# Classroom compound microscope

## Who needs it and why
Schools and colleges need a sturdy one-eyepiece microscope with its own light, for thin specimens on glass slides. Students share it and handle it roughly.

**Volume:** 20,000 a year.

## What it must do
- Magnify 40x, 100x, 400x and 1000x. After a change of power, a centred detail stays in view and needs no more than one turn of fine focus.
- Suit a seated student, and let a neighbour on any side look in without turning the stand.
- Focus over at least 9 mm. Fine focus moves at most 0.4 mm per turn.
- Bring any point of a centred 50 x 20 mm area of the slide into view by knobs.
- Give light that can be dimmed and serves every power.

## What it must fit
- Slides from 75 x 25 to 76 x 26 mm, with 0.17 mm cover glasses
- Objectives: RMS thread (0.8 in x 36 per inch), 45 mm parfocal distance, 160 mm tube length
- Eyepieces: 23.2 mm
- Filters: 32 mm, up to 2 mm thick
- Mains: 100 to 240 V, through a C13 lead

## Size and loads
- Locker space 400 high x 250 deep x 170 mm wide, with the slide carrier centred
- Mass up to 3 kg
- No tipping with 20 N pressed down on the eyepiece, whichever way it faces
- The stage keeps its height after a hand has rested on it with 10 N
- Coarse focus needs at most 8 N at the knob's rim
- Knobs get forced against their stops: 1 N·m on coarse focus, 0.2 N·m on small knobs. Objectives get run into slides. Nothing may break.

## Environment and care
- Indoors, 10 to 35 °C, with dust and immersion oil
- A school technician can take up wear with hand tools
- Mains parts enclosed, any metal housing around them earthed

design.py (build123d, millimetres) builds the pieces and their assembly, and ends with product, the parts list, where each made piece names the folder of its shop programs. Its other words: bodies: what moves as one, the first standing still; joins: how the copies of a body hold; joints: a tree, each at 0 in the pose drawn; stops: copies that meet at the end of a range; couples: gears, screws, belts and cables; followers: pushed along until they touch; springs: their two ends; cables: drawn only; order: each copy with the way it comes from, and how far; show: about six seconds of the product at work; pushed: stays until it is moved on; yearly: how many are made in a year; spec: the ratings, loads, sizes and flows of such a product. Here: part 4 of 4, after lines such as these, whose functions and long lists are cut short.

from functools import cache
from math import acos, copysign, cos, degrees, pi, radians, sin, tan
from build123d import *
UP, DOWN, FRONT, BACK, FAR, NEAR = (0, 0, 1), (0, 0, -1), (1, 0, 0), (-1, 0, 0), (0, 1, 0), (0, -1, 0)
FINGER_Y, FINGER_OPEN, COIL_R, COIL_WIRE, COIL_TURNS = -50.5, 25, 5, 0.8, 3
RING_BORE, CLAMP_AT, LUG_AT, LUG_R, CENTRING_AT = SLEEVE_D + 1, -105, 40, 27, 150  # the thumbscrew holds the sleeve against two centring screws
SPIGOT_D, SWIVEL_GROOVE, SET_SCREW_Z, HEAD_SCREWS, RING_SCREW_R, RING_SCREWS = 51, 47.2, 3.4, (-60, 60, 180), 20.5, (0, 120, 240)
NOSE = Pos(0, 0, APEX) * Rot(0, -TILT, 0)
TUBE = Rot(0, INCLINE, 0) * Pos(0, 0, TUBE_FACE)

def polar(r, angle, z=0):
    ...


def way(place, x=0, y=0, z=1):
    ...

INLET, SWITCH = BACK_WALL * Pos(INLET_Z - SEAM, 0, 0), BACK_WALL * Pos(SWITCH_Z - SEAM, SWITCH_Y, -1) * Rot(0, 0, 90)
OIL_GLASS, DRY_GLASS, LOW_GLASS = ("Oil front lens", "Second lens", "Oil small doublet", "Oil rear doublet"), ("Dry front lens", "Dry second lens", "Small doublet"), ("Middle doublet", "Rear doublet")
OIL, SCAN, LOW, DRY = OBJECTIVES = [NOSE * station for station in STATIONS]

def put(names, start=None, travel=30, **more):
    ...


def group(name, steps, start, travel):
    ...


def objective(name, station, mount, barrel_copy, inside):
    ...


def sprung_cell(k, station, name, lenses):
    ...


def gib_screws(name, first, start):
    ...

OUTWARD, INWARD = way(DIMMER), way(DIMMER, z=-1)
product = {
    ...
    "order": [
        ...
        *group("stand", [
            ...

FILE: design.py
            put("Stop plate", FRONT), put(("Plate screw", 2), BACK, 45), *group("stop", [put("Stop screw"), put("Lock nut", DOWN, 12)], UP, 12),
            put("Back cover", BACK), put(("Cover screw", 2), BACK), put("Bracket", FRONT), put(("Bracket screw", 2), FRONT),
            *group("stage", [
                put("Stage plate"), put("Stage bed", FRONT, 120), put("Fore gib", FRONT, 120), gib_screws("Gib screw", 4, FAR), put("Fore stop", DOWN),
                *group("drive", [
                    put("Drive post"), *group("cross shaft", [put("Cross shaft"), put("Cross pinion", UP)], UP, 60),
                    *group("fore knob", [put("Fore pinion"), put("Fore knob", DOWN)], DOWN, 35),
                    put("Fore washer", DOWN), put("Fore clip", BACK, 12), put("Cross washer", DOWN), put("Cross knob", DOWN)], DOWN, 20), put("Post screw", FAR, 8),
                put("Fore rack", path=[(0, 0, -5), (0, -20, 0), (0, 0, -20)]), put(("Fore rack screw", 2), DOWN, 12),
                put("Carriage", NEAR, 120), put("Cross gib", NEAR, 120), gib_screws("Cross gib screw", 1, BACK), put("Cross stop", UP), put("Cross rack", UP), put(("Cross rack screw", 2), UP),
                put("Slide holder", UP), put(("Thumbscrew", 2), UP), put("Finger", UP), put("Finger sleeve", UP), put("Finger washer", UP), put("Finger spring", UP), put("Finger cap", UP), put("Cap screw", UP)], UP, 12),
            put(("Stage screw", 2), DOWN, 15),
            *group("carrier", [put("Condenser bar"), put("Condenser ring", FRONT), put(("Ring screw", 2), BACK),
                               *[put(f"Centring screw-{k}", polar(1, a), 12) for k, a in ((1, LUG_AT), (2, CENTRING_AT))]], FRONT, 40),
            put("Condenser guide", FRONT), put(("Guide screw", 2), FRONT), *[put((f"Head screw-{k}", f"Head screw tip-{k}"), start, 12) for k, start in ((4, FRONT), (5, FAR))], put("Condenser pinion", NEAR, 45), put("Condenser bush", NEAR), put("Condenser washer", NEAR),
            put("Condenser knob", NEAR), put("Condenser knob screw", NEAR),
            *group("condenser", [
                put("Condenser cell"), put("Condenser top lens", DOWN, 40), put("Condenser lens", DOWN), put(("Iris housing", "Iris lever"), DOWN),
                *group("filter", [put("Filter holder"), put("Filter", UP)], DOWN, 10), put("Filter washer", DOWN), put("Filter screw", DOWN)], DOWN, 35),
            put("Thumbscrew-3", polar(1, CLAMP_AT), 12)], UP, 15),
        put(("Arm screw", 4), DOWN), *[put(name, DOWN) for name in ("Earth tag", "Earth washer", "Earth screw")], put("Mains inlet", way(INLET), 40), put(("Switch housing", "Switch rocker"), way(SWITCH)),
        put(("Dimmer body", "Dimmer shaft"), INWARD, 22), put("Dimmer nut", OUTWARD), put("Dimmer knob", OUTWARD),
        *group("cover", [put("Bottom cover"), put("Power supply", UP), put(("Supply screw", 4), UP)], DOWN, 30), put(("Foot", 4), DOWN), put(("Foot screw", 4), DOWN),
        *group("dish", [put("Nosepiece dish"), *group("detent", [put("Detent leaf"), put("Detent ball", way(NOSE, z=-1), 8)], way(NOSE), 15), put(("Leaf screw", 2), way(NOSE))], way(NOSE, z=-1), 15),
        *[put(names, way(NOSE, z=-1), 25) for names in (("Dish screw", 2), "Race balls", "Turret", "Turret glide", "Turret washer", "Turret stud")],
        *objective("4x", SCAN, 2, "Short barrel", [put("Scanning doublet", way(SCAN))]),
        *objective("10x", LOW, 3, "Middle barrel", [put(lens, way(LOW)) for lens in LOW_GLASS]),
        *objective("40x", DRY, 4, "Long barrel-2", sprung_cell(2, DRY, "Dry cell", DRY_GLASS)),
        *objective("100x", OIL, 1, "Long barrel-1", sprung_cell(1, OIL, "Oil cell", OIL_GLASS)),
        put("Swivel ring", UP), put(("Swivel screw", 3), UP),
        *group("head", [put("Head"), *group("prism", [put("Prism seat"), put("Prism", UP, 35)], DOWN, 15), put(("Seat screw", 2), DOWN), put("Eyetube", way(TUBE))], UP, 30),
        *[put((f"Head screw-{k + 1}", f"Head screw tip-{k + 1}"), polar(1, a), 8) for k, a in enumerate(HEAD_SCREWS)],
        *group("eyepiece", [put("Eyepiece barrel"), *[put(name, way(TUBE, z=-1), 55) for name in ("Eye lens", "Eyepiece spacer", "Field lens", "Field stop")]], way(TUBE), 30),
        put("Eyepiece screw", FAR, 6)],
    "show": [
        {"move": {"switch": 20, "dimmer": 200}, "seconds": 0.5}, {"light": True, "seconds": 0.4},
        {"move": {"finger": FINGER_OPEN}, "seconds": 0.4}, {"move": {"finger": 4}, "seconds": 0.4},
        {"move": {"turret": -90, "fore knob": 130, "cross knob": 90}, "seconds": 1.2}, {"move": {"coarse": 111, "condenser knob": 110}, "seconds": 1.2},
        {"move": {"fine": 720}, "seconds": 0.8}, {"move": {"turret": 90, "iris": 20}, "seconds": 1.2}, {"move": {"head": 60}, "seconds": 0.8}],
    "spec": {"volts": 230, "watts": 2, "size": [None, None, 356], "mates": [["Turret-1", "M20.32x0.706"]],  # RMS, whose flanks are 55 degrees
             "work": [{"drive": f"{name} knob", "by": "finger", "out": name, "travel": travel} for name, travel in (("cross", 60), ("fore", 25))]},
}
